We want to build a complete patch-clamp rig for brain-slice labs: an upright microscope with two motorised three-axis micromanipulators and a holder for the slice. Today these labs piece a rig together from three suppliers and fight vibration and collisions for months. The main thing is that someone holding a cell on a pipette can look anywhere in a 50 mm square without losing that cell. Each pipette tip needs 20 mm of motor travel in all three directions, and the focus at least 20 mm. Motor axes run at 4 mm/s, in steps finer than 0.1 µm. Each manipulator carries 200 g. Once warm, a tip shouldn't drift more than 1 µm in an hour.

It bolts to an isolation table with M6 holes on a 25 mm grid. There's a shelf 750 mm above the table, and I don't want more than 55 kg on the air legs. Salt water will get spilled. Customers bring their own habits, so stick to RMS objectives of 45 mm parfocal length (a 40x that dips in the bath and a dry 10x), a C-mount camera, fluorescence, 1.5 mm pipette glass and 110 mm sample plates. The headstage is the usual 100 x 18 x 18 mm box; its case is signal ground and must not touch earthed metal. Motor power is 24 V from rack controllers.

We'd make about 150 a year. Leaving out optics and headstages, parts should cost us under 12,000 euros a rig. We're a small precision machine shop: there's no money for dedicated tooling, and two fitters put the whole thing together. Show me how you'd lay it out.

The designer's answer:

**What has to stay still**

The critical distance is between pipette tip and cell. Everything between them should be short, stiff and at rest while the user looks around. Spring, weight and heat errors in the microscope only shift the picture.

The loads are small. A manipulator's vertical axis lifts about 1.1 kg with its 200 g payload, so 11 N. The focus lifts under 1.5 kg and the condenser under 2 kg, so 20 N at most. The view's two axes carry the most: I allow 28 kg, which at 1 m/s² takes 28 N.

**Move the microscope, not the cell**

I could move the slice under a fixed microscope. Both manipulators would then have to ride along, and every start and stop would shake the held cell. Instead the microscope rides on an XY stage, and slice and manipulators stand on three posts bolted to the table.

That makes width precious. The manipulator posts stand 275 mm apart on the grid and are 38 mm thick, which leaves 237 mm. A stage 150 mm wide with 25 mm of travel each way sweeps 200 mm, so 18.5 mm remains on each side. A frame on two legs would take more of that width; one central column keeps it free.

**Two stage axes in 49 mm**

Illuminator, head and camera tube take 242 mm above their shelf, and condenser and mirror need their height under the slice. I keep the stage to 49 mm. Its X drive lies ahead of the Y drive, not on top of it. The X motor starts 15 mm above the table, so a 35 mm motor would already end at 50 mm; a 28 mm one ends at 43.

Crossed rollers carry both axes. The Y cages are 196 mm long and centred 128 mm behind the optical axis. I estimate the moving mass's centre 110 mm behind it, so it stays inside the rollers at both ends of travel.

**One drive, three lengths**

Ten axes need motors. A ball screw would run back under load and need a brake; a geared servo adds an encoder. I use a stepper on a 6 x 0.5 mm screw, which locks itself. A step is 0.5 mm / 200 / 128 = 19.5 nm, and 4 mm/s is 480 rpm.

Thrust is 2π x torque x 0.14 / 0.0005 m, with 60 % of holding torque, less the drag of the nut's spring. The stage gets 2π x (0.072 − 0.030) x 0.14 / 0.0005 = 74 N against 28 N. Focus and condenser get 70 N against 20 N, the manipulators 39 N against 11 N.

A two-part bronze nut is pressed apart by a wave washer, which takes out backlash: 30 N on the stage, against its 28 N, and 8 N elsewhere, where weight helps on vertical axes. The stage's 2 N to spare leave out guide friction, so its real force must be measured and its acceleration set to suit. The bearing pair has 15 N of preload and unloads at roughly 2.8 times that, 42 N. An Oldham coupling passes torque alone. Hall switches mark the ends, and the frame's walls are the hard stops.

**Two pipettes under a dipping objective**

The wall of the bath's well slopes at 15°. The 40x objective has 3.3 mm of working distance over a front of 4.5 mm radius, so a pipette, with 0.8 mm for half its glass, must come in below atan((3.3 − 0.8) / 4.5) = 29°. A tilt disc sets any angle up to 45° either way.

A fourth motor along the pipette would be handy, but means two more drives per rig, and the cost aim speaks against them. X and Z moving together do the same. For changing glass, a hand slide draws the headstage back 60 mm, and a swivel turns the stack aside by 60°.

Three equal slides, 75 x 75 x 36 mm, stack crosswise on two screws and two dowels. The arm under them is 70 x 14 mm and stands 77.5 mm out of its clamp. With 2 N on the headstage, 69 mm further forward, that point sinks by 2 x (77.5³ / 3 + 77.5² x 69 + 77.5 x 69²) / (69,000 x 16,007) = 1.7 µm, taking the arm's section as solid. Each headstage stands on 2 mm of acrylic and is held by PEEK screws, so its case has no metal path to earth.

**Column, focus and changing objectives**

The column is an 80 mm stainless bar, 2.8 times as stiff as aluminium in the same room. One milled body on its front carries both focus and condenser guides, so they share one seat plane.

A rotary nosepiece would sweep objectives through the pipettes. Mine slides fore and aft by 27 mm between them. A 10 mm extension behind the 10x leaves its front 7.7 mm higher than the 40x's; the price is 10 mm of refocusing at each change.

**A hole in the sample arm**

The condenser must follow the view from below. The arm's opening is the stage's square plus 15 mm all round, 80 mm, for a nose about 13 mm in radius at that height. The price is a ring only 8 mm wide at the opening's corners. A settable stop ends the condenser's rise under the plate.

**Made without tooling**

At 150 a year, castings and extrusions don't pay for their tools. Plates, slides and brackets are milled from 6061 aluminium, and all are anodised or painted, since salt water pits bare aluminium. In steel they would weigh nearly three times as much, on the table and on the drives. Posts, column and screws are turned from stainless. Bearing caps, cable clamps and shims are laser-cut flats, and the two splash covers are cut and bent. So pockets have cutter-sized corners, and most holes come from two or three sides.

Illuminator, trinocular head, objectives, condenser, motors, guides and bearings are bought; a machine shop can't make optics.

**Leads that must not pull**

A screened 4 mm cable goes to each motor axis. Stage and slide cables are squeezed to 3.4 mm ahead of their sockets; the focus and condenser cables leave through glands. Manipulator leads hang in loops sized for swivel and slides at their stops, then pass a clip on the arm and drop behind the post. Five plug sizes keep supplies apart.

**Building and service**

The fitters build the ten drives aside, then the lower stage, which is bolted to the table before its top plate goes on. Column, vertical slides and substage follow, then posts, manipulators from the swivel up, and last the imaging optics. Once what stands on a slide is off, a key reaches its base screws through the carriage at mid-travel, so it comes off whole.

**Check against the brief**

- View, 50 mm square: missed in part. The stage travels 50 x 50 mm, but the focused 40x, 3.3 mm up, meets the steeper pipette, at 20°, about 2 mm to its side: (2 + 4.5) x tan 20° + 0.8 = 3.2 mm. In the square's corners it would also meet the bath's rim. The focus must be raised to look past either. Light from below comes only through the sample plate's 44 mm hole. So the controllers keep the focus raised 10 mm whenever the view is more than 1 mm, half that distance, off the held cell: there the 10x is sharp, and the idle 40x, 13.3 mm up, passes over the pipette's (25 + 4.5) x tan 20° + 0.8 = 11.5 mm. Still to be checked are its room beside the pipette holder, steeper pipettes, cells off the well's middle, and whether a cell stays held as the 40x leaves the bath. The plate's hole must outgrow the square's 71 mm diagonal, with a wider chamber to be worked out, and the buyer must be asked whether the 10x will do for looking around.
- Tip travel, 20 mm in three directions: met, 20 mm each.
- Focus, 20 mm: met, 26 mm.
- 4 mm/s: to be tested. The sums hold if the motors keep 60 % of their torque at 480 rpm.
- Steps under 0.1 µm: met, 19.5 nm as commanded. Without encoders this is not accuracy, and a lost step goes unseen.
- 200 g: met by the drive; the hand-clamped tilt and swivel are to be tested.
- Drift of 1 µm an hour: to be tested. One kelvin over 100 mm of aluminium is 2.3 µm, so the motors' resting current is cut to a third. Over that length 1 µm allows only 0.4 K; the warming along the whole way from post to tip must be worked out before release.
- Vibration: not shown. Each start of the stage pushes the table with 28 N; how far that moves tip against cell is to be calculated, and gentler starts set if it is too much.
- Height, 750 mm: met, 651 mm without the camera, which has the 99 mm above.
- Mass, 55 kg: about 45 kg by estimate, to be weighed.
- Table, objectives, camera, fluorescence, glass, plates, 24 V: met, with M6 screws on the 25 mm grid, RMS threads at 45 mm, a C-mount, six filter cubes, a 1.6 mm bore for the glass, a 110.2 mm plate seat and 24 V motors.
- Headstage off earth: met while the PEEK screws stay; steel ones would defeat it.
- Salt water: plates overlap and two covers shed splashes, but the guides have no seals. So they are ordered in stainless steel, which costs more, and no aluminium piece is left bare. The drives' ball bearings and washers and the posts' stop and keeper pins are still plain steel and must become stainless too. To be tested.
- 12,000 euros: not costed. One drive design, no encoders and no fourth axis serve it, but the parts list has yet to be priced.
- 150 a year by two fitters: open until a first build is timed.

One more hazard stays open: nothing interlocks the nosepiece. With the view off the well's middle, the user must raise the focus before changing objectives. It needs a latch that only a raised focus frees.

The changes called for above are not in the model yet: it still has the 44 mm hole with its present chamber, plain steel bearings, washers and pins, and no latch.

design.py (build123d, millimetres) builds the pieces and their assembly, and ends with product, the parts list, where each made piece names the folder of its shop programs. Its other words: bodies: what moves as one, the first standing still; joins: how the copies of a body hold; joints: a tree, each at 0 in the pose drawn; stops: copies that meet at the end of a range; couples: gears, screws, belts and cables; followers: pushed along until they touch; cables: drawn only; order: each copy with the way it comes from, and how far; show: about six seconds of the product at work; stands: false if it is held, hung or bolted down; mounted: what a wall, door or bench holds; part_of: the larger machine; yearly: how many are made in a year; spec: the ratings, loads, sizes and flows of such a product; drives: what moves each axis; tools: tool points with their payload. Part 1 of 5:

FILE: design.py
"""Patch-clamp rig: an upright microscope on a motorised XY stage, two three-axis micromanipulators and a sample post."""
import math

from build123d import *


# ---------------------------------------------------------------- standard parts
PITCH = {2: 0.4, 2.5: 0.45, 3: 0.5, 4: 0.7, 5: 0.8, 6: 1.0, 8: 1.25}
CLEARANCE = {2: 2.4, 2.5: 2.9, 3: 3.4, 4: 4.5, 5: 5.5, 6: 6.6, 8: 9.0}
COUNTERBORE = {3: 6.0, 4: 7.5, 5: 9.5, 6: 11.0, 8: 14.0}
CAP_HEAD = {2: 3.8, 2.5: 4.5, 3: 5.5, 4: 7.0, 5: 8.5, 6: 10.0, 8: 13.0}
HEX_KEY = {2: 1.5, 2.5: 2.0, 3: 2.5, 4: 3.0, 5: 4.0, 6: 5.0, 8: 6.0}
BUTTON_HEAD = {2: (4.0, 1.6), 2.5: (4.7, 1.4), 3: (5.7, 1.65), 4: (7.6, 2.2), 5: (9.5, 2.75)}
CARBIDE_POINT, TWIST_POINT = 140, 118
PRESS, SLIP, LOOSE = 0.02, 0.03, 0.2  # a dowel is tight in one piece and slips into the other; of two jig-drilled holes the second only clocks it
TABLE_GRID, TABLE_THREAD, TABLE_EDGE = 25, 7, 365  # optical table, M6: its grid, how deep the screws go into it, its rear edge
RMS = (20.32, 0.706)  # objective thread, 0.8 inch x 36
C_MOUNT = 25.4  # camera thread, 1 inch x 32
NEMA_FACE, NEMA_PILOT, NEMA_HOLES, NEMA_SHAFT = 28, 22, 23, 5  # NEMA 11
UP, DOWN, LEFT, RIGHT, FRONT, BACK = (0, 0, 1), (0, 0, -1), (-1, 0, 0), (1, 0, 0), (0, -1, 0), (0, 1, 0)


def table_hole(column, row):
    """A hole of the table, counted from the one nearest to the optical axis."""
    return (column + 0.5) * TABLE_GRID, row * TABLE_GRID - 5


# ---------------------------------------------------------------- drive: X along the screw, origin at the middle of the nut's travel
MANIPULATOR_TRAVEL, FOCUS_TRAVEL, STAGE_TRAVEL = 20, 26, 50
SCREW_D, SCREW_LEAD = 6, 0.5
SHORT_MOTOR, LONG_MOTOR, STAGE_MOTOR = 26, 34, 40
MOTORS = {MANIPULATOR_TRAVEL: ("Short", SHORT_MOTOR), FOCUS_TRAVEL: ("Long", LONG_MOTOR), STAGE_TRAVEL: ("Stage", STAGE_MOTOR)}
HALF = NEMA_FACE / 2
LEAD_EXIT, LEAD_GROMMET = 3.5, (6, 1.5, 4)  # a motor's lead leaves the side of its rear end cap, this far from the end
LEAD_WAY, LEAD_DEPTH = 18.6, 5  # the lead's way runs the motor's whole length, this far beside and under its axis
MOTOR_WALL, BEARING_WALL, FRAME_FLOOR, CAP_T, PILOT_DEPTH = 13, 6, 4, 2, 2.1
NUT_L, NUT_W, NUT_BOTTOM, NUT_TOP, NUT_SCREW_Y = 7, 22, -5.5, 14.5, 7.5
NUT_THREAD_L, WAVE_GAP, FOLLOWER_T, FOLLOWER_W, EAR_W, FLOAT = 4.1, 0.7, 2, 10, 4.4, 0.2
SHIM_T, NUT_GRIP, NUT_SINK = 0.5, 2.5, 6.5
OVERTRAVEL = 0.3
NUT_WASHERS = {"Nut washer": 8, "Stage nut washer": 30}  # N; the stage's holds 28 kg on one flank at 1 m/s2, and against three times the nosepiece's detent
COUPLING_D, COUPLING_L, COUPLING_BORE, HUB_L, HUB_TENON = 10, 10.2, 4, 2.9, (2.5, 1.7)  # Oldham coupling between motor and screw
COUPLING_AT, SHAFT_FLAT = 2.6, 0.5  # from the motor's face; depth of the flat under a set screw
BEARING_BORE, BEARING_OD, BEARING_W = 4, 9, 2.5
NIP = 0.04  # the outer rings stand this far out of their seat: the cap lands on the frame, and presses them with 270 N
JOURNAL_SHORT = 0.3  # the journal ends inside the inner rings, so that its screw clamps them
THRUST_WASHER = (2.7, 6, 1)  # covers the whole face of the inner ring
BOARD_W, BOARD_T, AXIS_SOCKET_X, MOTOR_SOCKET_X = 26, 1.0, 2, -9.5
CAP_SCREWS = [(-10.2, 10.2), (10.2, 10.2), (0, -8)]
BAY = HALF + 0.15  # half the width of the slot that takes a drive
BAY_FLOOR = 3

# crossed-roller guides: roller and its pitch, height, width of the pair, gap, screw line, fixed rail's screw, moving rail's thread, pitch of the holes, those in use, length, cage
GUIDES = {"Slide": dict(roller=2, step=4, high=6, wide=12, gap=1.0, line=3.5, screw=2, thread=3, pitch=15, holes=(-30, 0, 30), length=75, cage=46),
          "Stage X": dict(roller=3, step=5, high=8, wide=18, gap=1.4, line=5.5, screw=3, thread=4, pitch=25, holes=(-37.5, -12.5, 12.5, 37.5), length=150, cage=96),
          "Stage Y": dict(roller=3, step=5, high=8, wide=18, gap=1.4, line=5.5, screw=3, thread=4, pitch=25, holes=(-75, -25, 25, 75), length=225, cage=196)}
RELIEF = 0.3  # behind the rail that the preload screws set
KEY_HOLE = {2: 2.4, 3: 4}  # through the carriage, over that rail's screws
SMALL, CROSS, LONG = GUIDES["Slide"], GUIDES["Stage X"], GUIDES["Stage Y"]

# ---------------------------------------------------------------- manipulator slide: X along the travel, motor at -X, origin under the base
SLIDE, SLIDE_H, SEAM, SHOULDER, TENON = 75, 36, 18, 31, 59
GAP = 0.5  # between plates that pass each other
SLIDE_RAIL_Y, SLIDE_RAIL_Z = 27.5, 15
SLIDE_AXIS = BAY_FLOOR + HALF
SLIDE_DRIVE_X = SLIDE / 2 - CAP_T - BEARING_WALL - (MANIPULATOR_TRAVEL + NUT_L) / 2 - OVERTRAVEL
BOLT_X, BOLT_Y = 23, 18  # the slides stack crosswise on two screws and two dowels
BASE_BOLTS, BASE_DOWELS = [(BOLT_X, BOLT_Y), (-BOLT_X, -BOLT_Y)], [(-BOLT_X, BOLT_Y), (BOLT_X, -BOLT_Y)]
TOP_BOLTS, TOP_DOWELS = ([(-y, x) for x, y in spots] for spots in (BASE_BOLTS, BASE_DOWELS))
BOLT_GRIP = 5
PRELOAD_X = (-15, 15)
CABLE_D, CABLE_Y, CABLE_Z, BUSH_D = 4, 17, 10.5, 5
WALL_BUSH_D = 7.5  # in stage and column: the hole passes the cable's wired housing
BOOT_L, BUSH_TIGHT = 10, 0.2  # a bush is this much tight on its cable and in its hole
LANE_W = 6.4  # a cable's way
GRIP_W, GRIP_T, GRIP_SCREW, GRIP_TIP, GRIP_GAP = 6, 1.5, 6, 2.5, 3.4  # ahead of its socket a clamp squeezes each cable to GRIP_GAP
PLUG_SIZES = {"Plug": 14, "Headstage plug": 12, "Lamp plug": 11, "LED plug": 10, "Sensor plug": 9}  # no plug fits another supply's socket
COVER_T, COVER_SCREWS = 1.5, [(-18, 3.6), (18, 3.6)]
STRIP_L, STRIP_W, STRIP_T, STRIP_Z, STRIP_SCREWS = 68, 11, 1.0, 6.5, (-28, 28)
EARTH_SCREW = (-20, 6)
KNOB_D, KNOB_L = 10, 15

# ---------------------------------------------------------------- manipulator
SWIVEL_D, SWIVEL_BASE_T, SWIVEL_TOP_T = 114, 8, 10.5
SWIVEL_SPIGOT_D, SWIVEL_SPIGOT_H, SWIVEL_STOP_R, SWIVEL_RANGE, SWIVEL_BOLTS = 16, 7, 48, 60, (-25, 25)
COATED_PLAY = 0.12  # of the swivel's and the tilt's spigots as cut; the two hard coats leave 0.07
SWIVEL_LAND, SWIVEL_GROOVE, SWIVEL_PIN, SWIVEL_SCREW_L = (30, 44), 2.5, (4, 12), 25
WAVE_T = 0.5  # a wave washer, drawn down
GROOVE_W = 4.2  # stop grooves
BRACKET_BASE, BRACKET_H, UPRIGHT_Y, UPRIGHT_T, Z_SLIDE_AT = 17, 96, 27, 14, 68.5
TILT_PLATE, TILT_BASE_T, TILT_SPIGOT_D, TILT_SPIGOT_H, TILT_RANGE = 10, 15, 20, 5.5, 45
DISC_D, DISC_T, DISC_PAD, DISC_STOPS = 76, 10.5, 14, [(-26, 13), (26, 13)]
DISC_SPARES = [(x, -1) for x in (-33, -12, 12, 33)]  # holes for other probe carriers, blanked with set screws
SENSOR_D, SENSOR_T, SENSOR_BORE, SENSOR_FLOOR, SENSOR_EAR = 36, 6, 21.2, 8, (5, 1.5)
SENSOR_SCREWS, ROTOR_D, SENSOR_PIN, SENSOR_PIN_R = [(-20.5, 0), (20.5, 0)], 31, (2.5, 8), 13
RAIL_DROP, RAIL_W, RAIL_T, RAIL_ANGLE, RAIL_REAR, RAIL_FRONT, RAIL_SCREWS = 27, 19, 14, 76, -76, 47, (-16, 16)
RAIL_LAND, RAIL_PLAY, RAIL_SLOT_X, RAIL_SLOT_W = 0.5, 0.02, (-67, -22), 5
CARRIAGE_L, CARRIAGE_W, CARRIAGE_T, CARRIAGE_AT, CARRIAGE_SCREWS, RETRACT = 56, 40, 20, 12, (-10, 10), 60
LOCK_X, LOCK_Z, LOCK_L, LOCK_TIP = -9, 10.5, 20, 1.25
GIB_L, GIB_BACK, GIB_ROOM, GIB_Z, GIB_SCREWS = 54, 12.5, 0.3, 7, (-21, 21)
GIB_SCREW_L, DOG_POINT, DOG_SEAT, DRAG_SEAT = 8, (2.5, 2), 1.5, 2.2
DRAG_X, DRAG_PLUNGER = 4, (4, 9, 0.6, 1.25)  # keeps the loosened carriage from running down its rail; thread, length, reach, radius of the nose
TAB_L, TAB_W, TAB_H, TAB_SCREWS = 7, 20, 17, [(-4, 9), (4, 9)]
HEADSTAGE_L, HEADSTAGE_W, HEADSTAGE_NOSE, HEADSTAGE_NOSE_L = 100, 18, (8, 0.75), 9
MOUNT_X, MOUNT_W, MOUNT_T = (-58, 22), 28, 2  # the headstage's insulating plate
HOLDER_L, CAP_THREAD, HOLDER_CAP_L, PIPETTE_D, PIPETTE_L = 36, (5, 0.5), 16.2, 1.5, 55

# ---------------------------------------------------------------- posts: origin on the table, the arm points along +Y
POST_D, TALL_POST, SHORT_POST, POST_DOME = 38, 379, 283.5, 6
POST_PLAY = 0.06
FOOT_D, FOOT_H, FOOT_RIM, FOOT_RECESS, FOOT_GRIP = 100, 25, 7, 2, 9
COLLAR_D, COLLAR_H, COLLAR_SCREW_X, COLLAR_SCREW_Z, COLLAR_SPOT, SLIT = 58, 32, 24, 10, 11, 1.5
COLLAR_HUB_D = 12  # the lever's hub, which turns clear in the collar's counterbore
COLLAR_EARTH = (297, 26)
RING_T, STOP_R, STOP_PIN, STOP_PIN_DEPTH, PLATFORM_RANGE = 8, 24, (6, 24), 12.5, 45
CLAMP_D, CLAMP_H, CLAMP_REACH, CLAMP_SLOPE = 60, 44, 55, (32, 18)
COTTER_D, COTTER_Y, COTTER_Z, COTTER_GAP, COTTER_PIN, KEEPER_L = 18, 24, 23, 2, (21, 33), 30
CLAMP_SPARE_Y = 50
CLAMP_SCREWS = [(-18, 45), (18, 45), (-17.5, -17.5), (17.5, -17.5)]
ARM_RING_D, ARM_W, ARM_L, ARM_T, ARM_SWIVEL, ARM_COLUMNS = 72, 70, 187, 14, 132.5, (-12.5, 0, 12.5)
CLIP_T, CLIP_W, CLIP_Y, CLIP_SCREW_Y = 1.2, 10, 10, 23
CLIPS = {"Cable clip": 10, "Small cable clip": 8}  # bores when screwed shut: five cables measure 11.1, three 8.6, and one with the headstage's 8.5
DROP_R, DROP_SPREAD = 30, 1.4  # under its clip a bundle bends to the rear, and opens by this much
DROP = [(0.3, 272, 106), (0.4, 294, 66), (0.5, 290, 20), (0.85, 316, 3)]  # from there, with slack for the platform's swing: share of the way across to the plug, y, z
MANIPULATOR_POST, MANIPULATOR_COLLAR_Z = table_hole(5, 8), 64
SAMPLE_POST, SAMPLE_COLLAR_Z = table_hole(0, -8), 157
SAMPLE_REACH, SAMPLE_TURN = round(math.hypot(*SAMPLE_POST)), round(math.degrees(math.atan2(SAMPLE_POST[0], -SAMPLE_POST[1])), 1)
SAMPLE_ARM_T, SAMPLE_ARM_W, SAMPLE_RING_D, SAMPLE_RING_T = 13, 66, 117, 7
CONDENSER_ROOM = 15  # the arm's opening is the stage's square with this much all round, for the raised condenser's nose
SAMPLE_HOLE = STAGE_TRAVEL + 2 * CONDENSER_ROOM
PLATE_D, PLATE_T, PLATE_SEAT, PLATE_HOLE = 110, 3.5, 1.5, 44  # the holder takes 108 and 110 mm plates
CHAMBER_D, CHAMBER_T, CHAMBER_WELL, CHAMBER_MAGNET_R = 76, 6.5, 24, 35
BATH_FLOOR, BATH_R = 3, 33  # round the well the floor stays under the focused objective, for the nosepiece's whole stroke
SLIP_SEAT, SLIP_T, WELL_LIP, WELL_SLOPE = 0.3, 0.17, 0.9, 15  # the well's wall is flatter than a pipette
SAMPLE_LOCK_R, SAMPLE_LOCK_ANGLE = 58.5, 130

# ---------------------------------------------------------------- stage, in the rig's own frame
STAGE_W, STAGE_FRONT, STAGE_BACK = 150, -53, 242
STAGE_FLOOR, LIP_X, LIP_TOP, MIDDLE_TOP, STAGE_TOP = 11.5, 61, 20, 27, 49
Y_RAIL_AT, Y_RAIL_Z, X_RAIL_Y, X_RAIL_Z = 128, 16, (29, 224), 29  # both X guides stand over the Y rollers, and the X drive lies ahead of all four
Y_DRIVE_AT, X_DRIVE_Y, X_MOTOR_END, X_BAY_FLOOR = 105, -33, 74, 15
FRONT_BOLTS, ACCESS_D = [table_hole(column, 0) for column in (-3, 2)], 10.5  # reached through the middle plate, with the top plate run aside
REAR_BOLTS, LUG_HALF = [table_hole(column, 11) for column in (-2, 1)], 10  # on lugs behind the plates' travel
Y_CABLE, X_CABLE = (18, 6), (-21, 18.5)  # x and z at which the stage's cables leave at the rear, far inboard of the Y guides
X_WAY_FLOOR, X_WAY_STEP, STAGE_GRIP_Y = 19.5, 165, 200  # the X cable's way is shallow as far as its step
SIDE_SCREW_Y = (20, 176)
BRIDGE_L, BRIDGE_W, BRIDGE_TOP, BRIDGE_SCREWS = 66, 12, 36, (-28, 28)
BRASS_PLATE, BRASS_PLATE_AT = (32, 28, 2), (-58.5, 42)

# ---------------------------------------------------------------- frame
FOOT_PLATE_Y, FOOT_PLATE_TOP = (120, 242), 64
FOOT_BOLTS, FOOT_DOWELS = [(x, y) for x in (-63, 63) for y in (150, 223)], [(-63, 186), (63, 186)]
BLOCK_W, BLOCK_Y, BLOCK_TOP, BLOCK_SPIGOT = 104, (128, 240), 135, 20
BLOCK_BOLTS = [(x, y) for x in (-40, 40) for y in (142, 226)]
KEY, KEY_Y = (13, 12, 26), 136
COLUMN_D, COLUMN_Y, COLUMN_TOP, COLUMN_FLAT = 80, 176, 383, 148
COLUMN_BOLTS, COLUMN_DOWELS = [(-27, -6), (27, -6), (-21, 20), (21, 20)], [(-32, 8), (32, 8)]
CAP_W, CAP_Y, CAP_FLAT, CAP_LAND, SHELF_Z, SHELF_TOP = 100, (100, 236), (134, 217), 2, 397, 409
SHELF_W, SHELF_NOSE_W, SHELF_Y = 110, 64, (-32, 91, 240)
SHELF_GRID = [(x * TABLE_GRID, y * TABLE_GRID) for x in (-1.5, -0.5, 0.5, 1.5) for y in range(3, 10) if abs(x) > 1 or y != 8]
ILLUMINATOR_BOLTS = [(x * TABLE_GRID, y * TABLE_GRID) for x in (-1.5, 1.5) for y in (5, 9)]
PILOT_D, PILOT_SEAT = 34, 3.5  # centres the illuminator on the light tube
RISER_W, RISER_Y, RISER_TOP = 88, (80, 232), 433
VERTICAL_W, VERTICAL_Z, VERTICAL_FACE, RIB_W, RIB_BACK = 62, (137, 353), 128, 40, 166
VERTICAL_RAIL_X, VERTICAL_RAIL_Y, VERTICAL_AXIS_Y = 22, 131, 149
VERTICAL_BOLTS = [(x, z) for x in (-24, 24) for z in (145, 247, 346)]
LIFT_L, LIFT_FACE, LIFT_NUT, LIFT_BOLTS = 80, 116, 26.5, [(x, z) for x in (-25, 25) for z in (-9.5, 25)]
KEYWAY, KEY_PINS = (3.08, 4), (-15, 22)
APRON_W, APRON_H, APRON_T, APRON_FOOT, APRON_RECESS, APRON_SLOT = 36, 65, 1, 106, 1.5, (4, 37)  # its top never leaves the recess behind the focus arm
APRON_SCREWS = [(-12, 110), (12, 110)]
FOCUS_Z, FOCUS_RANGE, CONDENSER_Z, CONDENSER_RANGE = 312, (-19.5, 6.5), 182, (-2, 24)  # the focus ends before the objective meets the cover slip
FOCUS_MID, CONDENSER_MID = FOCUS_Z + sum(FOCUS_RANGE) / 2, CONDENSER_Z + sum(CONDENSER_RANGE) / 2
LIFT_CABLE = (AXIS_SOCKET_X, 16.3)  # where a vertical drive's cable leaves it
# a slotted plate on the slide's right side stops the condenser under the sample, and is set anew for another chamber
CONDENSER_STOP, STOP_SETTING, STOP_T, STOP_W = 11, (-2, 13.5), 2, 10.5
STOP_SCREWS, LIFT_PIN = [(142, 205), (142, 217)], (121.75, 10)  # y and z; the pin's z is from the carriage's middle

# ---------------------------------------------------------------- optics
NOSE_Y, NOSE_Z, NOSE_COVER_T = -45, (310, 329), 1.5
NOSE_SCREWS = [(x, y) for x in (-24, 24) for y in (-34, 42)]
OBJECTIVE_PITCH, OBJECTIVE_SEAT, SLIDER_W, SLIDER_END = 27, 311, 34, 14.5
SLIDER_Z, NECK_HALF, SLOT_W, SLOT_END, SLOT_R = (313, 321), 13, SLIDER_W + 0.1, 47, 10  # the nosepiece runs in a T-slot of the arm
NOSE_ROOF = SLIDER_Z[1] + 0.05
# The 40x dips. The 10x is dry, and its extension makes it focus 10 higher, so that whichever is idle passes over bath and perfusion
PARFOCAL, WORKING_DISTANCE, EXTENSION = 45, {40: 3.3, 10: 21}, 10
LOWER_TUBE_THREAD, UPPER_TUBE_THREAD = (26, 1.0), (28, 1.0)
CARRIER_Z, CARRIER_T, CARRIER_TOP, CENTRING_Z, CENTRING_ANGLES = 162, 8, 222, 179, (213, 327)
POLARISER_SCREWS = [(0, -30), (-27, 13), (27, 13)]
HOUSING_W, HOUSING_Z, HOUSING_WALL, HOUSING_R, HOUSING_FRONT, FRONT_T = 92, (53, 133), 5, 3, -42, 8
HOUSING_SCREWS = ((-36, 85), (118, 87))
REGISTER_WALL, REGISTER_R = 4.3, 4.5  # both ends of the drawn tube are milled out to take the spigots
SPIGOT_INSET = REGISTER_WALL + 0.1
BEAM_Z, KNOB_AT, DIFFUSER_SWING, DIFFUSER_STOP_R = 100, (-28, 76.5), 45, 13
DIFFUSER_R = round(math.hypot(KNOB_AT[0], BEAM_Z - KNOB_AT[1]), 1)
DIFFUSER_ANGLE = round(math.degrees(math.atan2(BEAM_Z - KNOB_AT[1], -KNOB_AT[0])))
IRIS_D, IRIS_SEAT, IRIS_T, IRIS_LEVER, IRIS_SWING = 37, 3, 3.5, (4, 46), (-38, 27)
MIRROR_Y, MIRROR_T, MIRROR_SCREWS = 20, 3, [(-10, -10), (6, 10)]
CELL_THREAD, RETAINER_THREAD = (32, 1.0), (28, 1.0)
TURRET_Y, TURRET_D, TURRET_Z, RIM_Z, HEAD_Z, HEAD_TOP = -36, 146, (417, 486), (470.5, 478), 491, 550
BINOCULAR_AT, BINOCULAR_RISE, EYE_X, EYEPIECE_SEAT = (0, -35, 532.5), 30, 38, 88
SPLITTER_Z, SPLITTER_TRAVEL = 520, 30
TICK = 0.4  # engraved marks
HEAD_SCREWS = [(-76, -39), (76, -39), (-70, 46), (0, 46), (70, 46)]


def window(travel):
    """Half the room between a drive's two walls."""
    return (travel + NUT_L) / 2 + OVERTRAVEL


def motor_end(travel):
    """How far a drive reaches behind its origin."""
    return window(travel) + MOTOR_WALL + MOTORS[travel][1]


def cap_end(travel):
    """How far a drive reaches ahead of its origin."""
    return window(travel) + BEARING_WALL + CAP_T + BUTTON_HEAD[3][1]


def frame_screws(travel):
    return [(-window(travel) - 3.5, 7), (window(travel) + BEARING_WALL / 2, -7)]


def rail_holes(g):
    count = g["length"] // g["pitch"]
    return [(k - (count - 1) / 2) * g["pitch"] for k in range(count)]


def board_screws(travel):
    return [(s * (window(travel) - 4.5), 0) for s in (-1, 1)]


def polar(r, degrees):
    return r * math.cos(math.radians(degrees)), r * math.sin(math.radians(degrees))


def pt(frame, point=(0, 0, 0)):
    """A point of a frame, in the frame that holds it."""
    return [round(v, 4) for v in (frame * Pos(*point)).position]


def vec(frame, way):
    return [round(a - b, 6) for a, b in zip((frame * Pos(*way)).position, frame.position)]


def facing(at, way):
    return Plane(origin=at, z_dir=way).location


def level(spots, z):
    return [(x, y, z) for x, y in spots]


SAMPLE_LOCK = polar(SAMPLE_LOCK_R, SAMPLE_LOCK_ANGLE)
PLATE_MAGNETS = [polar(47, SAMPLE_LOCK_ANGLE + turn) for turn in (120, 150, 240)]  # hold the plate down opposite its thumbscrew
SHAFT = Rot(0, 90, 0)  # turned pieces lie along their own Z
Y_DRIVE = Pos(0, Y_DRIVE_AT, BAY_FLOOR + HALF) * Rot(0, 0, -90)
X_DRIVE = Pos(X_MOTOR_END - motor_end(STAGE_TRAVEL), X_DRIVE_Y, X_BAY_FLOOR + HALF) * Rot(0, 0, 180)
FOCUS_DRIVE = Plane((0, VERTICAL_AXIS_Y, FOCUS_MID - LIFT_NUT), DOWN, FRONT).location
CONDENSER_DRIVE = Plane((0, VERTICAL_AXIS_Y, CONDENSER_MID + LIFT_NUT), UP, FRONT).location
Z_SLIDE = Plane((0, UPRIGHT_Y, Z_SLIDE_AT), DOWN, FRONT).location
SLIDE_DRIVE = Pos(SLIDE_DRIVE_X, 0, SLIDE_AXIS)
# the cable clamps: origin on the floor under the cable, which runs along X; the screw stands toward +Y
SLIDE_GRIP, SENSOR_GRIP = Pos(-2, CABLE_Y, BOLT_GRIP), Pos(0, 21.5, SENSOR_FLOOR) * Rot(0, 0, -90)
Y_GRIP, X_GRIP = Pos(Y_CABLE[0], STAGE_GRIP_Y, BAY_FLOOR) * Rot(0, 0, -90), Pos(X_CABLE[0], STAGE_GRIP_Y, X_CABLE[1] - CABLE_D / 2) * Rot(0, 0, 90)


# ================================================================ features
def span(size):
    return size if isinstance(size, tuple) else (-size, size)


def block(x, y, z, r=0, mode=Mode.ADD, frame=Location()):
    """A box between limits (one number: to each side of 0), its upright edges rounded by r."""
    (x0, x1), (y0, y1), (z0, z1) = (sorted(span(s)) for s in (x, y, z))
    with BuildSketch(Plane(frame).offset(z0)) as outline:
        with Locations(((x0 + x1) / 2, (y0 + y1) / 2)):
            RectangleRounded(x1 - x0, y1 - y0, r) if r else Rectangle(x1 - x0, y1 - y0)
    extrude(outline.sketch, amount=z1 - z0, mode=mode)


def pocket(x, y, z, r=0, frame=Location()):
    block(x, y, z, r, Mode.SUBTRACT, frame)


def motor_room(drive, travel, r):
    """Relieves a bay under and beside the motor, which hangs on its pilot alone."""
    pocket((-motor_end(travel) - GAP - r, r - window(travel) - MOTOR_WALL), BAY + GAP, HALF + GAP, r, drive)


def grip_seat(grip):
    """The ledge on which a cable clamp lands; its walls keep the clamp from turning."""
    room = (GRIP_W + GAP) / 2
    pocket(room, (-GRIP_TIP, GRIP_SCREW + room), (GRIP_GAP, 12), 3.1, grip)


def grip_screw(grip):
    return [pt(grip, (0, GRIP_SCREW, GRIP_GAP))]


def prism(axis, points, limits, r=0, mode=Mode.ADD):
    """An outline drawn across an axis (X: y, z; Y: x, z; Z: x, y) and extruded between limits along it."""
    low, high = span(limits)
    plane = {"X": Plane.YZ.offset(low), "Y": Plane.XZ.offset(-high), "Z": Plane.XY.offset(low)}[axis]
    with BuildSketch(plane) as outline:
        Polygon(*points, align=None)
        if r:
            fillet(outline.vertices(), r)
    extrude(outline.sketch, amount=high - low, dir=plane.z_dir, mode=mode)


def mirrored(half):
    """A whole outline from its right half."""
    return half + [(-a, b) for a, b in reversed(half)]


def rod(at, way, d, length, mode=Mode.ADD):
    with Locations(facing(at, way)):
        Cylinder(d / 2, length, align=(Align.CENTER, Align.CENTER, Align.MIN), mode=mode)


def bore(at, way, d, length):
    rod(at, way, d, length, Mode.SUBTRACT)


def section(points):
    """Half a section about Z from (r, z); a third number bends the way to that point into an arc of that radius."""
    with BuildSketch(Plane.XZ) as half:
        with BuildLine():
            for a, b in zip(points, points[1:] + points[:1]):
                RadiusArc(a[:2], b[:2], b[2]) if len(b) > 2 else Line(a[:2], b[:2])
        make_face()
    return half.sketch


def turned(p, points, mode=Mode.ADD):
    p.profile = section(points)
    revolve(p.profile, Axis.Z, mode=mode)


def stop_groove(radius, start, sweep, pin, z, width=GROOVE_W):
    """An arc groove about Z in which a pin can swing from start through sweep degrees."""
    spare = math.degrees((width - pin) / 2 / radius)
    with BuildSketch(Plane.XY.offset(z[0])) as groove:
        SlotArc(Edge.make_three_point_arc(*(polar(radius, a) for a in (start + spare, start + sweep / 2, start + sweep - spare))), width)
    extrude(groove.sketch, amount=z[1] - z[0], dir=UP, mode=Mode.SUBTRACT)


def hole(p, kind, spots, way, d, depth, through, core, run_on, sink=None, mouth=0, pitch=0, flat=False, point=CARBIDE_POINT):
    """Holes from the face that looks along way. The piece keeps a table of them, and its shape before the first."""
    if not hasattr(p, "holes"):
        p.holes, p.blank = [], p.part
    p.holes += [dict(kind=kind, at=tuple(s), way=tuple(way), d=d, depth=depth, through=through, core=core, run_on=run_on, sink=sink, mouth=mouth, pitch=pitch, flat=flat) for s in spots]
    if sink:
        wall = [(0, sink[2]), (sink[0] / 2, sink[2]), (sink[0] / 2, -sink[1]), (d / 2, -sink[1])]
    else:
        wall = [(0, 0), (mouth / 2, 0), (d / 2, (d - mouth) / 2)] if mouth else [(0, 0), (d / 2, 0)]
    tip = 0 if flat else core / 2 / math.tan(math.radians(point / 2))
    floor = [(core / 2, -depth), (core / 2, -depth - run_on)] if run_on and not through else []
    cutter = Solid.revolve(section(wall + [(d / 2, -depth)] + floor + [(0, -depth if through else -depth - run_on - tip)]).face(), 360, Axis.Z)
    with Locations(*(facing(s, way) for s in spots)):
        add(cutter, mode=Mode.SUBTRACT)


def drilled(p, spots, way, d, depth, through=False, **bottom):
    hole(p, "drill", spots, way, d, depth, through, d, 0, **bottom)


def tapped(p, spots, way, d, depth, through=False, pitch=None):
    pitch = pitch or PITCH[d]
    hole(p, "tap", spots, way, d, depth, through, round((d - pitch) * 20) / 20, 2 * pitch, pitch=pitch)


def reamed(p, spots, way, d, depth, through=False):
    hole(p, "ream", spots, way, d, depth, through, math.ceil((d - 0.185) * 20) / 20, 0.7, mouth=d + 0.6)


def dowel_holes(p, spots, way, d, depth):
    """Slip holes for a pair of dowels, made in a jig."""
    for spot, play in zip(spots, (SLIP, LOOSE)):
        reamed(p, [spot], way, d + play, depth)


def screw_holes(p, spots, way, size, depth, sunk=0, countersunk=False, above=0, sink_d=None):
    """Clearance holes, counterbored to the depth sunk (and through what stands above the spot) or countersunk for ISO 10642."""
    sink = (sink_d or COUNTERBORE[size], sunk, above) if sunk else None
    hole(p, "drill", spots, way, CLEARANCE[size], depth, True, CLEARANCE[size], 0, sink, 2.24 * size if countersunk else 0)


def finished(p):
    part = p.part
    part.holes, part.blank, part.profile = getattr(p, "holes", []), getattr(p, "blank", part), getattr(p, "profile", None)
    return part


# ================================================================ drives
def make_drive_frame(travel):
    # Holds motor, bearings and limit board in line; its two walls are the nut's hard stops
    w = window(travel)
    rear, front, seat = -w - MOTOR_WALL, w + BEARING_WALL, 2 * BEARING_W - NIP
    with BuildPart() as p:
        block((rear, front), HALF, HALF)
        pocket(w, HALF, (FRAME_FLOOR - HALF, HALF))
        bore((rear, 0, 0), RIGHT, NEMA_PILOT + 0.05, PILOT_DEPTH)  # NEMA 11 pilot
        drilled(p, [(rear + PILOT_DEPTH, 0, 0)], LEFT, COUPLING_D + 2, MOTOR_WALL - PILOT_DEPTH, through=True, flat=True)
        tapped(p, [(rear, y * NEMA_HOLES / 2, z * NEMA_HOLES / 2) for y in (-1, 1) for z in (-1, 1)], LEFT, 2.5, 7.3)
        hole(p, "bore", [(front, 0, 0)], RIGHT, BEARING_OD, seat, False, BEARING_OD - 0.4, 0, mouth=BEARING_OD + 0.6, flat=True)
        drilled(p, [(front - seat, 0, 0)], RIGHT, 7.5, BEARING_WALL - seat, through=True)
        tapped(p, [(front, y, z) for y, z in CAP_SCREWS], RIGHT, 3, BEARING_WALL, through=True)
        drilled(p, [(rear + COUPLING_AT + HUB_L / 2, 0, HALF)], UP, 2.2, HALF - 5.5, through=True)  # to the set screw on the motor's shaft
        tapped(p, level(board_screws(travel), FRAME_FLOOR - HALF), UP, 2, FRAME_FLOOR, through=True)
        tapped(p, level(frame_screws(travel), -HALF), DOWN, 3, 6)
    return finished(p)


def make_lead_screw(travel):
    # Runs in its bearing pair and its nut; the coupling brings it torque alone
    w, r, journal, stub = window(travel), SCREW_D / 2, BEARING_BORE / 2, COUPLING_BORE / 2 - 0.01
    shoulder, seat = COUPLING_AT + COUPLING_L - MOTOR_WALL - w, w + BEARING_WALL + NIP - 2 * BEARING_W
    rear, end = shoulder - HUB_L, seat + 2 * BEARING_W - JOURNAL_SHORT
    with BuildPart() as p:
        turned(p, [(0, rear), (stub - 0.3, rear), (stub, rear + 0.3), (stub, shoulder), (2.6, shoulder), (r, shoulder + 0.4), (r, w - 0.4), (2.6, w), (2.6, seat),
                   (journal, seat), (journal, end - 0.3), (journal - 0.3, end), (0, end)])
        pocket((-r, SHAFT_FLAT - COUPLING_BORE / 2), r, (rear, shoulder - 0.3))
        tapped(p, [(0, 0, end)], UP, 2.5, 5.8)
    return finished(p)


NUT_POCKET = NUT_L / 2 - NUT_THREAD_L
FOLLOWER_FACE, FOLLOWER_SCREW_L = NUT_POCKET - WAVE_GAP - FOLLOWER_T, 5


def make_drive_nut():
    # The follower floats in its pocket, captive on two screws; a wave washer between the two keeps the flanks loaded
    top, room, head = NUT_TOP - SHIM_T, FOLLOWER_W / 2 + FLOAT, FOLLOWER_FACE + FOLLOWER_SCREW_L - FLOAT
    with BuildPart() as p:
        block(NUT_L / 2, NUT_W / 2, (NUT_BOTTOM, top))
        prism("X", mirrored([(room, NUT_BOTTOM - 5), (room, room + 1)]), (-NUT_L / 2, NUT_POCKET), 2.2, Mode.SUBTRACT)
        pocket((-NUT_L / 2, NUT_POCKET), NUT_W / 2, EAR_W / 2 + FLOAT)
        tapped(p, [(NUT_POCKET, 0, 0)], LEFT, SCREW_D, NUT_THREAD_L, through=True, pitch=SCREW_LEAD)
        screw_holes(p, [(NUT_L / 2, s * NUT_SCREW_Y, 0) for s in (-1, 1)], RIGHT, 2, NUT_THREAD_L, sunk=NUT_L / 2 - head, sink_d=4.5)
        tapped(p, [(0, s * NUT_SCREW_Y, top) for s in (-1, 1)], UP, 3, 6.5)
        drilled(p, [(0, s * NUT_SCREW_Y, NUT_BOTTOM) for s in (-1, 1)], DOWN, 3.1, 2, flat=True)  # a magnet seat for each way round
    return finished(p)


def make_nut_follower():
    # Goes in whichever way up brings its thread nearest to the nut's pitch
    with BuildPart() as p:
        block(FOLLOWER_W / 2, FOLLOWER_W / 2, (0, FOLLOWER_T), 0.8)
        block(EAR_W / 2, NUT_SCREW_Y + EAR_W / 2, (0, FOLLOWER_T), 0.8)
        tapped(p, [(0, 0, FOLLOWER_T)], UP, SCREW_D, FOLLOWER_T, through=True, pitch=SCREW_LEAD)
        tapped(p, [(0, s * NUT_SCREW_Y, FOLLOWER_T) for s in (-1, 1)], UP, 2, FOLLOWER_T, through=True)
    return finished(p)


def make_nut_shim():
    # Picked at assembly, from 0.3 to 0.7 thick, so that the nut runs in line with its screw
    with BuildPart() as p:
        with BuildSketch():
            RectangleRounded(NUT_L, NUT_W, 0.5)
            with Locations((0, -NUT_SCREW_Y), (0, NUT_SCREW_Y)):
                Circle(CLEARANCE[3] / 2, mode=Mode.SUBTRACT)
        extrude(amount=SHIM_T)
    return p.part


def make_bearing_cap():
    with BuildPart() as p:
        with BuildSketch():
            RectangleRounded(NEMA_FACE, NEMA_FACE, 0.5)
            Circle(3.5, mode=Mode.SUBTRACT)
            with Locations(*CAP_SCREWS):
                Circle(CLEARANCE[3] / 2, mode=Mode.SUBTRACT)
        extrude(amount=CAP_T)
    return p.part


def board_length(travel):
    return round(2 * window(travel) - 0.6)


def make_limit_board(travel):
    # Two Hall switches, which the nut's magnet reaches at the ends of the travel
    with BuildPart() as p:
        with BuildSketch():
            Rectangle(board_length(travel), BOARD_W)
            with Locations(*board_screws(travel)):
                Circle(1.1, mode=Mode.SUBTRACT)
        extrude(amount=BOARD_T)
    return p.part


def make_coupling_hub():
    """Its outer face is z = 0, its tenon lies along Y and its set screw toward -X."""
    r, (wide, high) = COUPLING_D / 2, HUB_TENON
    with BuildPart() as p:
        rod((0, 0, 0), UP, COUPLING_D, HUB_L + high)
        for s in (-1, 1):
            pocket((s * wide / 2, s * COUPLING_D), COUPLING_D, (HUB_L, HUB_L + high))
        bore((0, 0, 0), UP, COUPLING_BORE, HUB_L + high)
        bore((-r, 0, HUB_L / 2), RIGHT, 2, r)
    return p.part


def make_coupling_disc():
    thick, (wide, deep) = COUPLING_L - 2 * HUB_L, HUB_TENON
    with BuildPart() as p:
        rod((0, 0, 0), UP, COUPLING_D, thick)
        pocket(wide / 2, COUPLING_D, (0, deep))
        pocket(COUPLING_D, wide / 2, (thick - deep, thick))
    return p.part


MOTOR_BOLT = {SHORT_MOTOR: 30, LONG_MOTOR: 35, STAGE_MOTOR: 40}
MOTOR_SHAFT_L, REAR_SHAFT_L = COUPLING_AT + HUB_L, 12  # the motors are ordered with their shafts cut to these lengths
MOTOR_THREAD = 6.5  # how far a motor's tie screw stands out of its face


def make_motor_case(length):
    """NEMA 11 stepper, face at z = 0, held by its four tie screws."""
    corners = [(x * NEMA_HOLES / 2, y * NEMA_HOLES / 2) for x in (-1, 1) for y in (-1, 1)]
    with BuildPart() as p:
        block(HALF, HALF, (-length, 0), 1.5)
        rod((0, 0, 0), UP, NEMA_PILOT, 2)
        with Locations((0, HALF + LEAD_GROMMET[1] / 2, LEAD_EXIT - length)):
            Box(*LEAD_GROMMET)
        bore((0, 0, -length), UP, NEMA_SHAFT + 0.04, length + 2)
        bore((0, 0, 5 - length), UP, 16, length - 9)
        for x, y in corners:
            bore((x, y, -length), UP, 2.7, length)
            pocket((x * 0.78, x * 1.3), (y * 0.78, y * 1.3), (-length, MOTOR_THREAD - MOTOR_BOLT[length]))
    return p.part


def make_motor_rotor(length):
    """The short motor has a rear shaft for the hand knob. Both ends have a flat."""
    rear, front, r = -length - (REAR_SHAFT_L if length == SHORT_MOTOR else 0), MOTOR_SHAFT_L, NEMA_SHAFT / 2
    stub, step = COUPLING_BORE / 2 - 0.01, COUPLING_AT - GAP
    with BuildPart() as p:
        turned(p, [(0, rear), (r, rear), (r, 5.05 - length), (7.8, 5.05 - length), (7.8, -4.05), (r, -4.05), (r, step), (stub, step), (stub, front - 0.3), (stub - 0.3, front), (0, front)])
        pocket((-r, SHAFT_FLAT - COUPLING_BORE / 2), r, (COUPLING_AT, front))
        if length == SHORT_MOTOR:
            pocket((-r, SHAFT_FLAT - r), r, (rear, -length - 2))
    return p.part


def make_bearing_inner():
    with BuildPart() as p:
        turned(p, [(2, 0.3), (2.3, 0), (2.8, 0), (2.8, BEARING_W), (2.3, BEARING_W), (2, BEARING_W - 0.3)])
    return p.part


def make_bearing_outer():
    r, w = BEARING_OD / 2, BEARING_W
    with BuildPart() as p:
        turned(p, [(2.82, 0.3), (3.7, 0.3), (3.7, 0), (r - 0.15, 0), (r, 0.15), (r, w - 0.15), (r - 0.15, w), (3.7, w), (3.7, w - 0.3), (2.82, w - 0.3)])
    return p.part


def make_rail(kind, side):
    """A V rail with its end screws: side 1 is the fixed one, counterbored; side -1 the moving one, tapped."""
    g = GUIDES[kind]
    face, back, top, apex = g["gap"] / 2, g["wide"] / 2, g["high"] / 2, g["roller"] / math.sqrt(2)
    with BuildPart() as p:
        prism("X", [(side * y, z) for y, z in [(face, -top), (back - 0.3, -top), (back, 0.3 - top), (back, top - 0.3), (back - 0.3, top), (face, top), (face, apex - face), (apex, 0), (face, face - apex)]], g["length"] / 2)
        for end in (-1, 1):
            rod((end * g["length"] / 2, side * (face + 0.8 * g["roller"]), 0), (end, 0, 0), 1.5 * g["roller"], 1.2)
        for x in rail_holes(g):
            bore((x, side * g["line"], top), DOWN, CLEARANCE[g["screw"]] if side > 0 else g["thread"], g["high"])
            if side > 0:
                bore((x, g["line"], top), DOWN, CAP_HEAD[g["screw"]] + 0.5, g["screw"] + 0.1)
    return p.part


def make_roller_cage(kind):
    g = GUIDES[kind]
    d = g["roller"]
    count = g["cage"] // g["step"]
    with BuildPart() as p:
        block(g["cage"] / 2, g["gap"] / 2 - 0.2, g["high"] / 2 - 0.4)
        with Locations(*(Pos((k - (count - 1) / 2) * g["step"], 0, 0) * Rot(45 if k % 2 else -45, 0, 0) for k in range(count))):
            Cylinder(d / 2, 0.9 * d)
    return p.part


# ================================================================ manipulators
def make_slide_base():
    half, seat, wall = SLIDE / 2, SLIDE_RAIL_Z - SMALL["high"] / 2, SLIDE_RAIL_Y + SMALL["wide"] / 2
    lane = seat - GAP
    with BuildPart() as p:
        block(half, half, (0, SEAM), 1)
        pocket(half, BAY, (BAY_FLOOR, SEAM))
        motor_room(SLIDE_DRIVE, MANIPULATOR_TRAVEL, 3.5)
        for s in (-1, 1):
            pocket(half, (s * 18.3, s * wall + RELIEF * (s > 0)), (seat, SEAM))
            pocket(half, (s * 18.3, s * (SLIDE_RAIL_Y + 0.4)), (lane, SEAM))
        pocket((-half - 5, BOLT_X), (0, CABLE_Y + 3.1), (CABLE_Z - 3, SEAM), 3.5)  # cable way, as far as the socket
        pocket((4 - BOLT_X, BOLT_X), (0, CABLE_Y + 3.1), (BOLT_GRIP, SEAM), 3.5)  # it dips, so that the clamp lies under the moving rail
        grip_seat(SLIDE_GRIP)
        for x, y in BASE_BOLTS:  # the screws stay captive under the carriage
            pocket((x - 4.2, x + 4.2), (0, y + math.copysign(4.2, y)), (BOLT_GRIP, SEAM), 3.5)
        screw_holes(p, level(BASE_BOLTS, BOLT_GRIP), UP, 4, BOLT_GRIP)
        tapped(p, [(x, s * (SLIDE_RAIL_Y + SMALL["line"]), seat) for x in SMALL["holes"] for s in (-1, 1)], UP, 2, 5)
        tapped(p, grip_screw(SLIDE_GRIP), UP, 2.5, 5.2)
        reamed(p, level(BASE_DOWELS, 0), DOWN, 3 + SLIP, 5.5)
        screw_holes(p, [(SLIDE_DRIVE_X + x, y, 0) for x, y in frame_screws(MANIPULATOR_TRAVEL)], DOWN, 3, BAY_FLOOR, countersunk=True)
        tapped(p, [(x, half, SLIDE_RAIL_Z) for x in PRELOAD_X], BACK, 2.5, half - wall - RELIEF, through=True)
        tapped(p, [(x, half, STRIP_Z) for x in STRIP_SCREWS], BACK, 2.5, 4)
        tapped(p, [(-half, y, z) for y, z in COVER_SCREWS], LEFT, 2.5, 5.5)
        tapped(p, [(half, *EARTH_SCREW)], RIGHT, 3, 7)
    return finished(p)


CARRIAGE_RAIL_SEAT = 25.5

def make_slide_carriage():
    half, under, rail = SLIDE / 2, SEAM + GAP, SLIDE_RAIL_Y - SMALL["wide"] / 2
    roof, pad = SLIDE_AXIS + NUT_TOP, SLIDE_RAIL_Y - SMALL["gap"] / 2
    with BuildPart() as p:
        block(half, half, (under, SHOULDER), 1)
        block(half, TENON / 2, (SHOULDER, SLIDE_H))
        for s in (-1, 1):
            block(half, (s * rail, s * pad), (SEAM, under))
            block(half, (s * (rail - 2.2), s * rail), (SLIDE_RAIL_Z, under))  # takes the preload
        pocket(half, HALF + GAP, (SEAM, roof))
        pocket((-half - 10, -14), (0, LEAD_WAY - 1), (SEAM, SLIDE_AXIS + LEAD_GROMMET[0] / 2 + 1), 6.5)  # passes over the motor's lead
        screw_holes(p, [(x, s * (SLIDE_RAIL_Y - SMALL["line"]), SLIDE_H) for x in SMALL["holes"] for s in (-1, 1)], UP, 3, SLIDE_H - SEAM, sunk=SLIDE_H - CARRIAGE_RAIL_SEAT)
        screw_holes(p, [(SLIDE_DRIVE_X, s * NUT_SCREW_Y, SLIDE_H) for s in (-1, 1)], UP, 3, SLIDE_H - roof, sunk=SLIDE_H - roof - NUT_GRIP, sink_d=NUT_SINK)
        drilled(p, level(BASE_BOLTS, SLIDE_H), UP, 3.7, SLIDE_H - SLIDE_RAIL_Z, through=True)  # at mid-travel a key reaches the base's screws, so a slide comes off whole
        drilled(p, [(x, SLIDE_RAIL_Y + SMALL["line"], SHOULDER) for x in SMALL["holes"]], UP, KEY_HOLE[SMALL["screw"]], SHOULDER - under, through=True)
        tapped(p, level(TOP_BOLTS, SLIDE_H), UP, 4, 7)
        reamed(p, level(TOP_DOWELS, SLIDE_H), UP, 3 - PRESS, 5)
    return finished(p)


def make_motor_cover():
    side = SLIDE_RAIL_Y - SMALL["wide"] / 2 - GAP  # the moving rails run out past it
    with BuildPart() as p:
        with BuildSketch() as outline:
            Polygon(*mirrored([(side, 0.5), (side, 14.4), (HALF, 14.4), (HALF, SHOULDER)]), align=None)
            fillet(outline.vertices(), 0.8)
            with Locations((0, SLIDE_AXIS)):
                Circle(3, mode=Mode.SUBTRACT)
            with Locations((-CABLE_Y, CABLE_Z)):
                Circle(BUSH_D / 2, mode=Mode.SUBTRACT)
                Rectangle(CABLE_D + 0.1, SLIDE_AXIS, align=(Align.CENTER, Align.MIN), mode=Mode.SUBTRACT)  # the finished cable is laid in through this notch
            with Locations(*COVER_SCREWS):
                Circle(CLEARANCE[2.5] / 2, mode=Mode.SUBTRACT)
        extrude(amount=COVER_T)
    return p.part


def make_cable_bush(hole_d):
    """Keeps a cable off the edge where it leaves, and eases its bend; the barbed neck points along -Z."""
    r, neck = (CABLE_D - BUSH_TIGHT) / 2, (hole_d + BUSH_TIGHT) / 2
    with BuildPart() as p:
        turned(p, [(r, -COVER_T - 1.2), (neck - 0.2, -COVER_T - 1.2), (neck + 0.3, -COVER_T), (neck, -COVER_T), (neck, 0), (neck + 0.8, 0), (neck + 0.8, 1.5), (2.9, 2), (2.5, BOOT_L), (r, BOOT_L)])
    return p.part


def make_cable_clamp():
    # Takes a cable's pull off its socket
    with BuildPart() as p:
        with BuildSketch() as outline:
            with Locations((0, GRIP_SCREW)):
                Circle(GRIP_W / 2)
                Rectangle(GRIP_W, GRIP_SCREW + GRIP_TIP, align=(Align.CENTER, Align.MAX))
                Circle(CLEARANCE[2.5] / 2, mode=Mode.SUBTRACT)
            fillet(outline.vertices().group_by(Axis.Y)[0], 0.8)
        extrude(amount=GRIP_T)
    return p.part


def make_side_strip():
    with BuildPart() as p:
        with BuildSketch():
            RectangleRounded(STRIP_L, STRIP_W, 1)
            with Locations(*((x, 0) for x in STRIP_SCREWS)):
                Circle(CLEARANCE[2.5] / 2, mode=Mode.SUBTRACT)
        extrude(amount=STRIP_T)
    return p.part


KNOB_SET = 2.8


def make_axis_knob():
    r, shaft = KNOB_D / 2, NEMA_SHAFT / 2 + 0.025
    ribs = [q for z in (5.5, 8.5, 11.5) for q in ((r, z), (r - 0.7, z), (r - 0.7, z + 1), (r, z + 1))]
    with BuildPart() as p:
        turned(p, [(0, 10.5), (shaft, 10.5), (shaft, 0.3), (shaft + 0.3, 0), (r - 0.3, 0), (r, 0.3), *ribs, (r, KNOB_L - 0.6), (r - 0.6, KNOB_L), (0, KNOB_L)])
        tapped(p, [(-r, 0, KNOB_SET)], LEFT, 2.5, 3, through=True)
    return finished(p)


def make_swivel_base():
    """The top is drawn down onto the raised land, metal on metal."""
    r, hub, top, (inner, outer) = SWIVEL_D / 2, SWIVEL_SPIGOT_D / 2, SWIVEL_BASE_T, SWIVEL_LAND
    with BuildPart() as p:
        turned(p, [(hub + 0.4, 0), (r - 0.5, 0), (r, 0.5), (r, top - 0.5), (r - 0.5, top), (outer, top), (outer, top + GAP), (inner, top + GAP), (inner, top), (hub + 0.4, top), (hub, top - 0.4), (hub, 0.4)])
        for start in (270 - SWIVEL_RANGE, 90):  # one groove for each hand
            stop_groove(SWIVEL_STOP_R, start, SWIVEL_RANGE, SWIVEL_PIN[0], (top - SWIVEL_GROOVE, top))
        tapped(p, [(0, y, top) for y in SWIVEL_BOLTS], UP, 5, top, through=True)
        for angle in (238, 250):
            drilled(p, [(*polar(r, angle), 3)], (*polar(1, angle), 0), 3, 4, point=TWIST_POINT)
    return finished(p)


def make_swivel_top():
    r, spigot, low = SWIVEL_D / 2, (SWIVEL_SPIGOT_D - COATED_PLAY) / 2, -SWIVEL_SPIGOT_H
    with BuildPart() as p:
        turned(p, [(0, low), (spigot - 0.5, low), (spigot, low + 0.5), (spigot, 0), (r - 0.5, 0), (r, 0.5), (r, SWIVEL_TOP_T - 0.5), (r - 0.5, SWIVEL_TOP_T), (0, SWIVEL_TOP_T)])
        tapped(p, [(0, 0, low)], DOWN, 6, 11)  # for the clamp screw under the arm
        tapped(p, level(TOP_BOLTS, SWIVEL_TOP_T), UP, 4, SWIVEL_TOP_T, through=True)
        reamed(p, level(TOP_DOWELS, SWIVEL_TOP_T), UP, 3 - PRESS, 5)
        reamed(p, [(0, -SWIVEL_STOP_R, SWIVEL_TOP_T)], UP, SWIVEL_PIN[0] - PRESS, SWIVEL_TOP_T, through=True)
    return finished(p)


def make_upright_bracket():
    half, back = SLIDE / 2, UPRIGHT_Y + UPRIGHT_T
    with BuildPart() as p:
        prism("X", [(-half, 0), (back, 0), (back, BRACKET_H), (UPRIGHT_Y, BRACKET_H), (UPRIGHT_Y, BRACKET_BASE), (-half, BRACKET_BASE)], half)
        screw_holes(p, level(TOP_BOLTS, BRACKET_BASE), UP, 4, BRACKET_BASE, sunk=BRACKET_BASE - BOLT_GRIP)
        dowel_holes(p, level(TOP_DOWELS, 0), DOWN, 3, 5.5)
        tapped(p, [pt(Z_SLIDE, s) for s in level(BASE_BOLTS, 0)], FRONT, 4, UPRIGHT_T, through=True)
        reamed(p, [pt(Z_SLIDE, s) for s in level(BASE_DOWELS, 0)], FRONT, 3 - PRESS, 5)
    return finished(p)


def make_tilt_base():
    """Drawn as it faces the viewer: X right, Y up."""
    half, floor, ear = SLIDE / 2, SENSOR_FLOOR, (SENSOR_EAR[0] + GAP) / 2
    with BuildPart() as p:
        block(half, half, (0, TILT_PLATE), 1)
        rod((0, 0, TILT_PLATE), UP, SLIDE - 0.6, TILT_BASE_T - TILT_PLATE)
        bore((0, 0, floor), UP, SENSOR_D + 0.2, TILT_BASE_T)
        pocket(SENSOR_SCREWS[1][0] + ear, ear, (floor, TILT_BASE_T), 2)  # for the sensor's ears
        pocket(GRIP_TIP + GAP / 2, (0, half), (floor, TILT_BASE_T))  # for its lead
        grip_seat(SENSOR_GRIP)
        rod((0, 0, floor), UP, TILT_SPIGOT_D, TILT_BASE_T + TILT_SPIGOT_H - floor)
        for x, y in DISC_STOPS:
            stop_groove(math.hypot(x, y), math.degrees(math.atan2(y, x)) - TILT_RANGE, 2 * TILT_RANGE, 3, (TILT_BASE_T - 3.2, TILT_BASE_T))
        tapped(p, [(0, 0, TILT_BASE_T + TILT_SPIGOT_H)], UP, 5, 9)
        tapped(p, level(SENSOR_SCREWS, floor), UP, 2, 4.2)
        tapped(p, grip_screw(SENSOR_GRIP), UP, 2.5, 5.2)
        screw_holes(p, level(BASE_BOLTS, TILT_BASE_T), UP, 4, TILT_BASE_T, sunk=TILT_BASE_T - BOLT_GRIP)
        reamed(p, level(BASE_DOWELS, 0), DOWN, 3 + SLIP, 5.5)
    return finished(p)


DISC_STOP_SEAT = 7.3


def make_tilt_disc():
    with BuildPart() as p:
        turned(p, [(0, 0), (DISC_D / 2 - 0.4, 0), (DISC_D / 2, 0.4), (DISC_D / 2, DISC_PAD), (0, DISC_PAD)])
        pocket(DISC_D, (6, DISC_D), (DISC_T, DISC_PAD))
        hole(p, "bore", [(0, 0, 0)], DOWN, TILT_SPIGOT_D + COATED_PLAY, TILT_SPIGOT_H + GAP, False, TILT_SPIGOT_D - 0.4, 0, mouth=TILT_SPIGOT_D + 0.8, flat=True)
        reamed(p, [(0, -SENSOR_PIN_R, 0)], DOWN, SENSOR_PIN[0] - PRESS, SENSOR_PIN[1] / 2)  # for the pin that turns the sensor
        screw_holes(p, [(0, 0, DISC_PAD)], UP, 5, DISC_PAD - TILT_SPIGOT_H - GAP)
        tapped(p, [(x, -RAIL_DROP, DISC_PAD) for x in RAIL_SCREWS], UP, 3, 8)
        tapped(p, level(DISC_SPARES, DISC_PAD), UP, 3, 5.2)
        drilled(p, level(DISC_STOPS, DISC_T), UP, COUNTERBORE[3], DISC_T - DISC_STOP_SEAT, flat=True)
        tapped(p, level(DISC_STOPS, DISC_STOP_SEAT), UP, 3, DISC_STOP_SEAT, through=True)
    return finished(p)


def flank(z):
    """Half the width of the retract rail's dovetail at the height z."""
    return RAIL_W / 2 - (RAIL_T - RAIL_LAND - z) / math.tan(math.radians(RAIL_ANGLE))


RAIL_STOP_X = CARRIAGE_AT + CARRIAGE_L / 2 + CAP_HEAD[3] / 2


def make_retract_rail():
    with BuildPart() as p:
        prism("X", mirrored([(flank(0), 0), (RAIL_W / 2, RAIL_T - RAIL_LAND), (RAIL_W / 2, RAIL_T)]), (RAIL_REAR, RAIL_FRONT))
        with BuildSketch(Plane.XY.offset(RAIL_T)) as slot:
            with Locations((sum(RAIL_SLOT_X) / 2, 0)):
                SlotOverall(RAIL_SLOT_X[1] - RAIL_SLOT_X[0], RAIL_SLOT_W)
        extrude(slot.sketch, amount=-RAIL_T, mode=Mode.SUBTRACT)
        screw_holes(p, [(x, 0, RAIL_T) for x in RAIL_SCREWS], UP, 3, RAIL_T, sunk=RAIL_T - 9.5)
        tapped(p, [(RAIL_STOP_X, 0, RAIL_T)], UP, 3, 7)
        tapped(p, [(RAIL_REAR, y, z) for y, z in TAB_SCREWS], LEFT, 2.5, 6.5)
    return finished(p)


CARRIAGE_SCREW_Z = RAIL_T + GAP


def make_retract_carriage():
    """Bears on one flank and on the rail's top; the gib on the other flank draws it onto both."""
    roof, wall = RAIL_T + RAIL_PLAY, GIB_BACK + GIB_ROOM
    with BuildPart() as p:
        block(CARRIAGE_L / 2, CARRIAGE_W / 2, (GAP, CARRIAGE_T), 1)
        prism("X", [(-flank(0) - RAIL_PLAY, 0), (wall, 0), (wall, roof), (-flank(roof) - RAIL_PLAY, roof)], CARRIAGE_L / 2, mode=Mode.SUBTRACT)
        pocket(CARRIAGE_L / 2, 5.5, (0, CARRIAGE_SCREW_Z))  # keeps the screws' heads off the rail
        screw_holes(p, [(x, 0, CARRIAGE_SCREW_Z) for x in CARRIAGE_SCREWS], DOWN, 3, CARRIAGE_T - CARRIAGE_SCREW_Z, countersunk=True)
        tapped(p, [(LOCK_X, CARRIAGE_W / 2, LOCK_Z), *((x, CARRIAGE_W / 2, GIB_Z) for x in (DRAG_X, *GIB_SCREWS))], BACK, 4, CARRIAGE_W / 2 - wall, through=True)
    return finished(p)


def make_retract_gib():
    # Two dog-point screws carry it and set the play out; thumbscrew and plunger press on its back, never on the rail
    low, top = GAP, RAIL_T - RAIL_LAND
    with BuildPart() as p:
        prism("X", [(flank(low), low), (GIB_BACK, low), (GIB_BACK, top), (flank(top), top)], GIB_L / 2)
        drilled(p, [(x, GIB_BACK, GIB_Z) for x in GIB_SCREWS], BACK, DOG_POINT[0] + 0.1, DOG_SEAT, flat=True)
        drilled(p, [(DRAG_X, GIB_BACK, GIB_Z)], BACK, CLEARANCE[DRAG_PLUNGER[0]], DRAG_SEAT, flat=True)
    return finished(p)


def make_end_tab():
    """Lies on its inner face; Y is the height above the disc."""
    with BuildPart() as p:
        block(TAB_W / 2, (0, TAB_H), (0, TAB_L), 1)
        screw_holes(p, level(TAB_SCREWS, TAB_L), UP, 2.5, TAB_L, sunk=2.5, sink_d=5)
    return finished(p)


HEADSTAGE_HOLES = (-14, -6, 6, 14)


def make_headstage():
    """The preamplifier: X toward the pipette, its back at z = 0."""
    half, w = HEADSTAGE_L / 2, HEADSTAGE_W / 2
    with BuildPart() as p:
        prism("X", mirrored([(w, 0), (w, HEADSTAGE_W)]), half, 1)
        pocket(half - 5, w - 2.5, (HEADSTAGE_W - 0.4, HEADSTAGE_W), 1)
        rod((half, 0, w), RIGHT, HEADSTAGE_NOSE[0], HEADSTAGE_NOSE_L)
        rod((-half, 0, w), LEFT, 6.5, 5)
        for x in HEADSTAGE_HOLES:
            bore((x, 0, 0), UP, 3, 6)
        for x in (2.6 - half, half - 2.6):
            for y in (-5.3, 5.3):
                rod((x, y, HEADSTAGE_W), UP, 4, 1)
    return p.part


def make_headstage_plate():
    with BuildPart() as p:
        block(MOUNT_X, MOUNT_W / 2, (-MOUNT_T, 0), 1)
        for x in HEADSTAGE_HOLES:
            bore((x, 0, 0), DOWN, CLEARANCE[3], MOUNT_T)
    return p.part


def make_headstage_lid():
    with BuildPart() as p:
        block(HEADSTAGE_L / 2 - 5.05, HEADSTAGE_W / 2 - 2.55, (HEADSTAGE_W - 0.4, HEADSTAGE_W + 0.1), 1)
    return p.part


# along the holder, from the headstage's end face
HOLDER_BORE, CONTACT_T, STEM_FLANGE, HOLDER_COLLAR, PORT_Z = 1.2, 1.5, (10.5, 12.5), (0.5, 14.5), 19
GUIDE_BORE, PIPETTE_SEAT = PIPETTE_D + 0.1, 23  # the glass is guided, and butts on a ledge ahead of the port
CAP_SOCKET, CAP_THREAD_L, STEM_NOSE = 11.2, 10.2, 1.8  # the plain nose reaches the seal beyond the cap's thread
PIN_SEAL, SQUEEZE = (2.5, 1), 0.2  # O-ring: bore, cord
PIPETTE_SEAL, SEAL_ROOM = (1.4, 3.5, 3), (3.7, 2.6)  # the cone washer's bore, outside and length, and the room into which the cap's thread squeezes it by 13 %
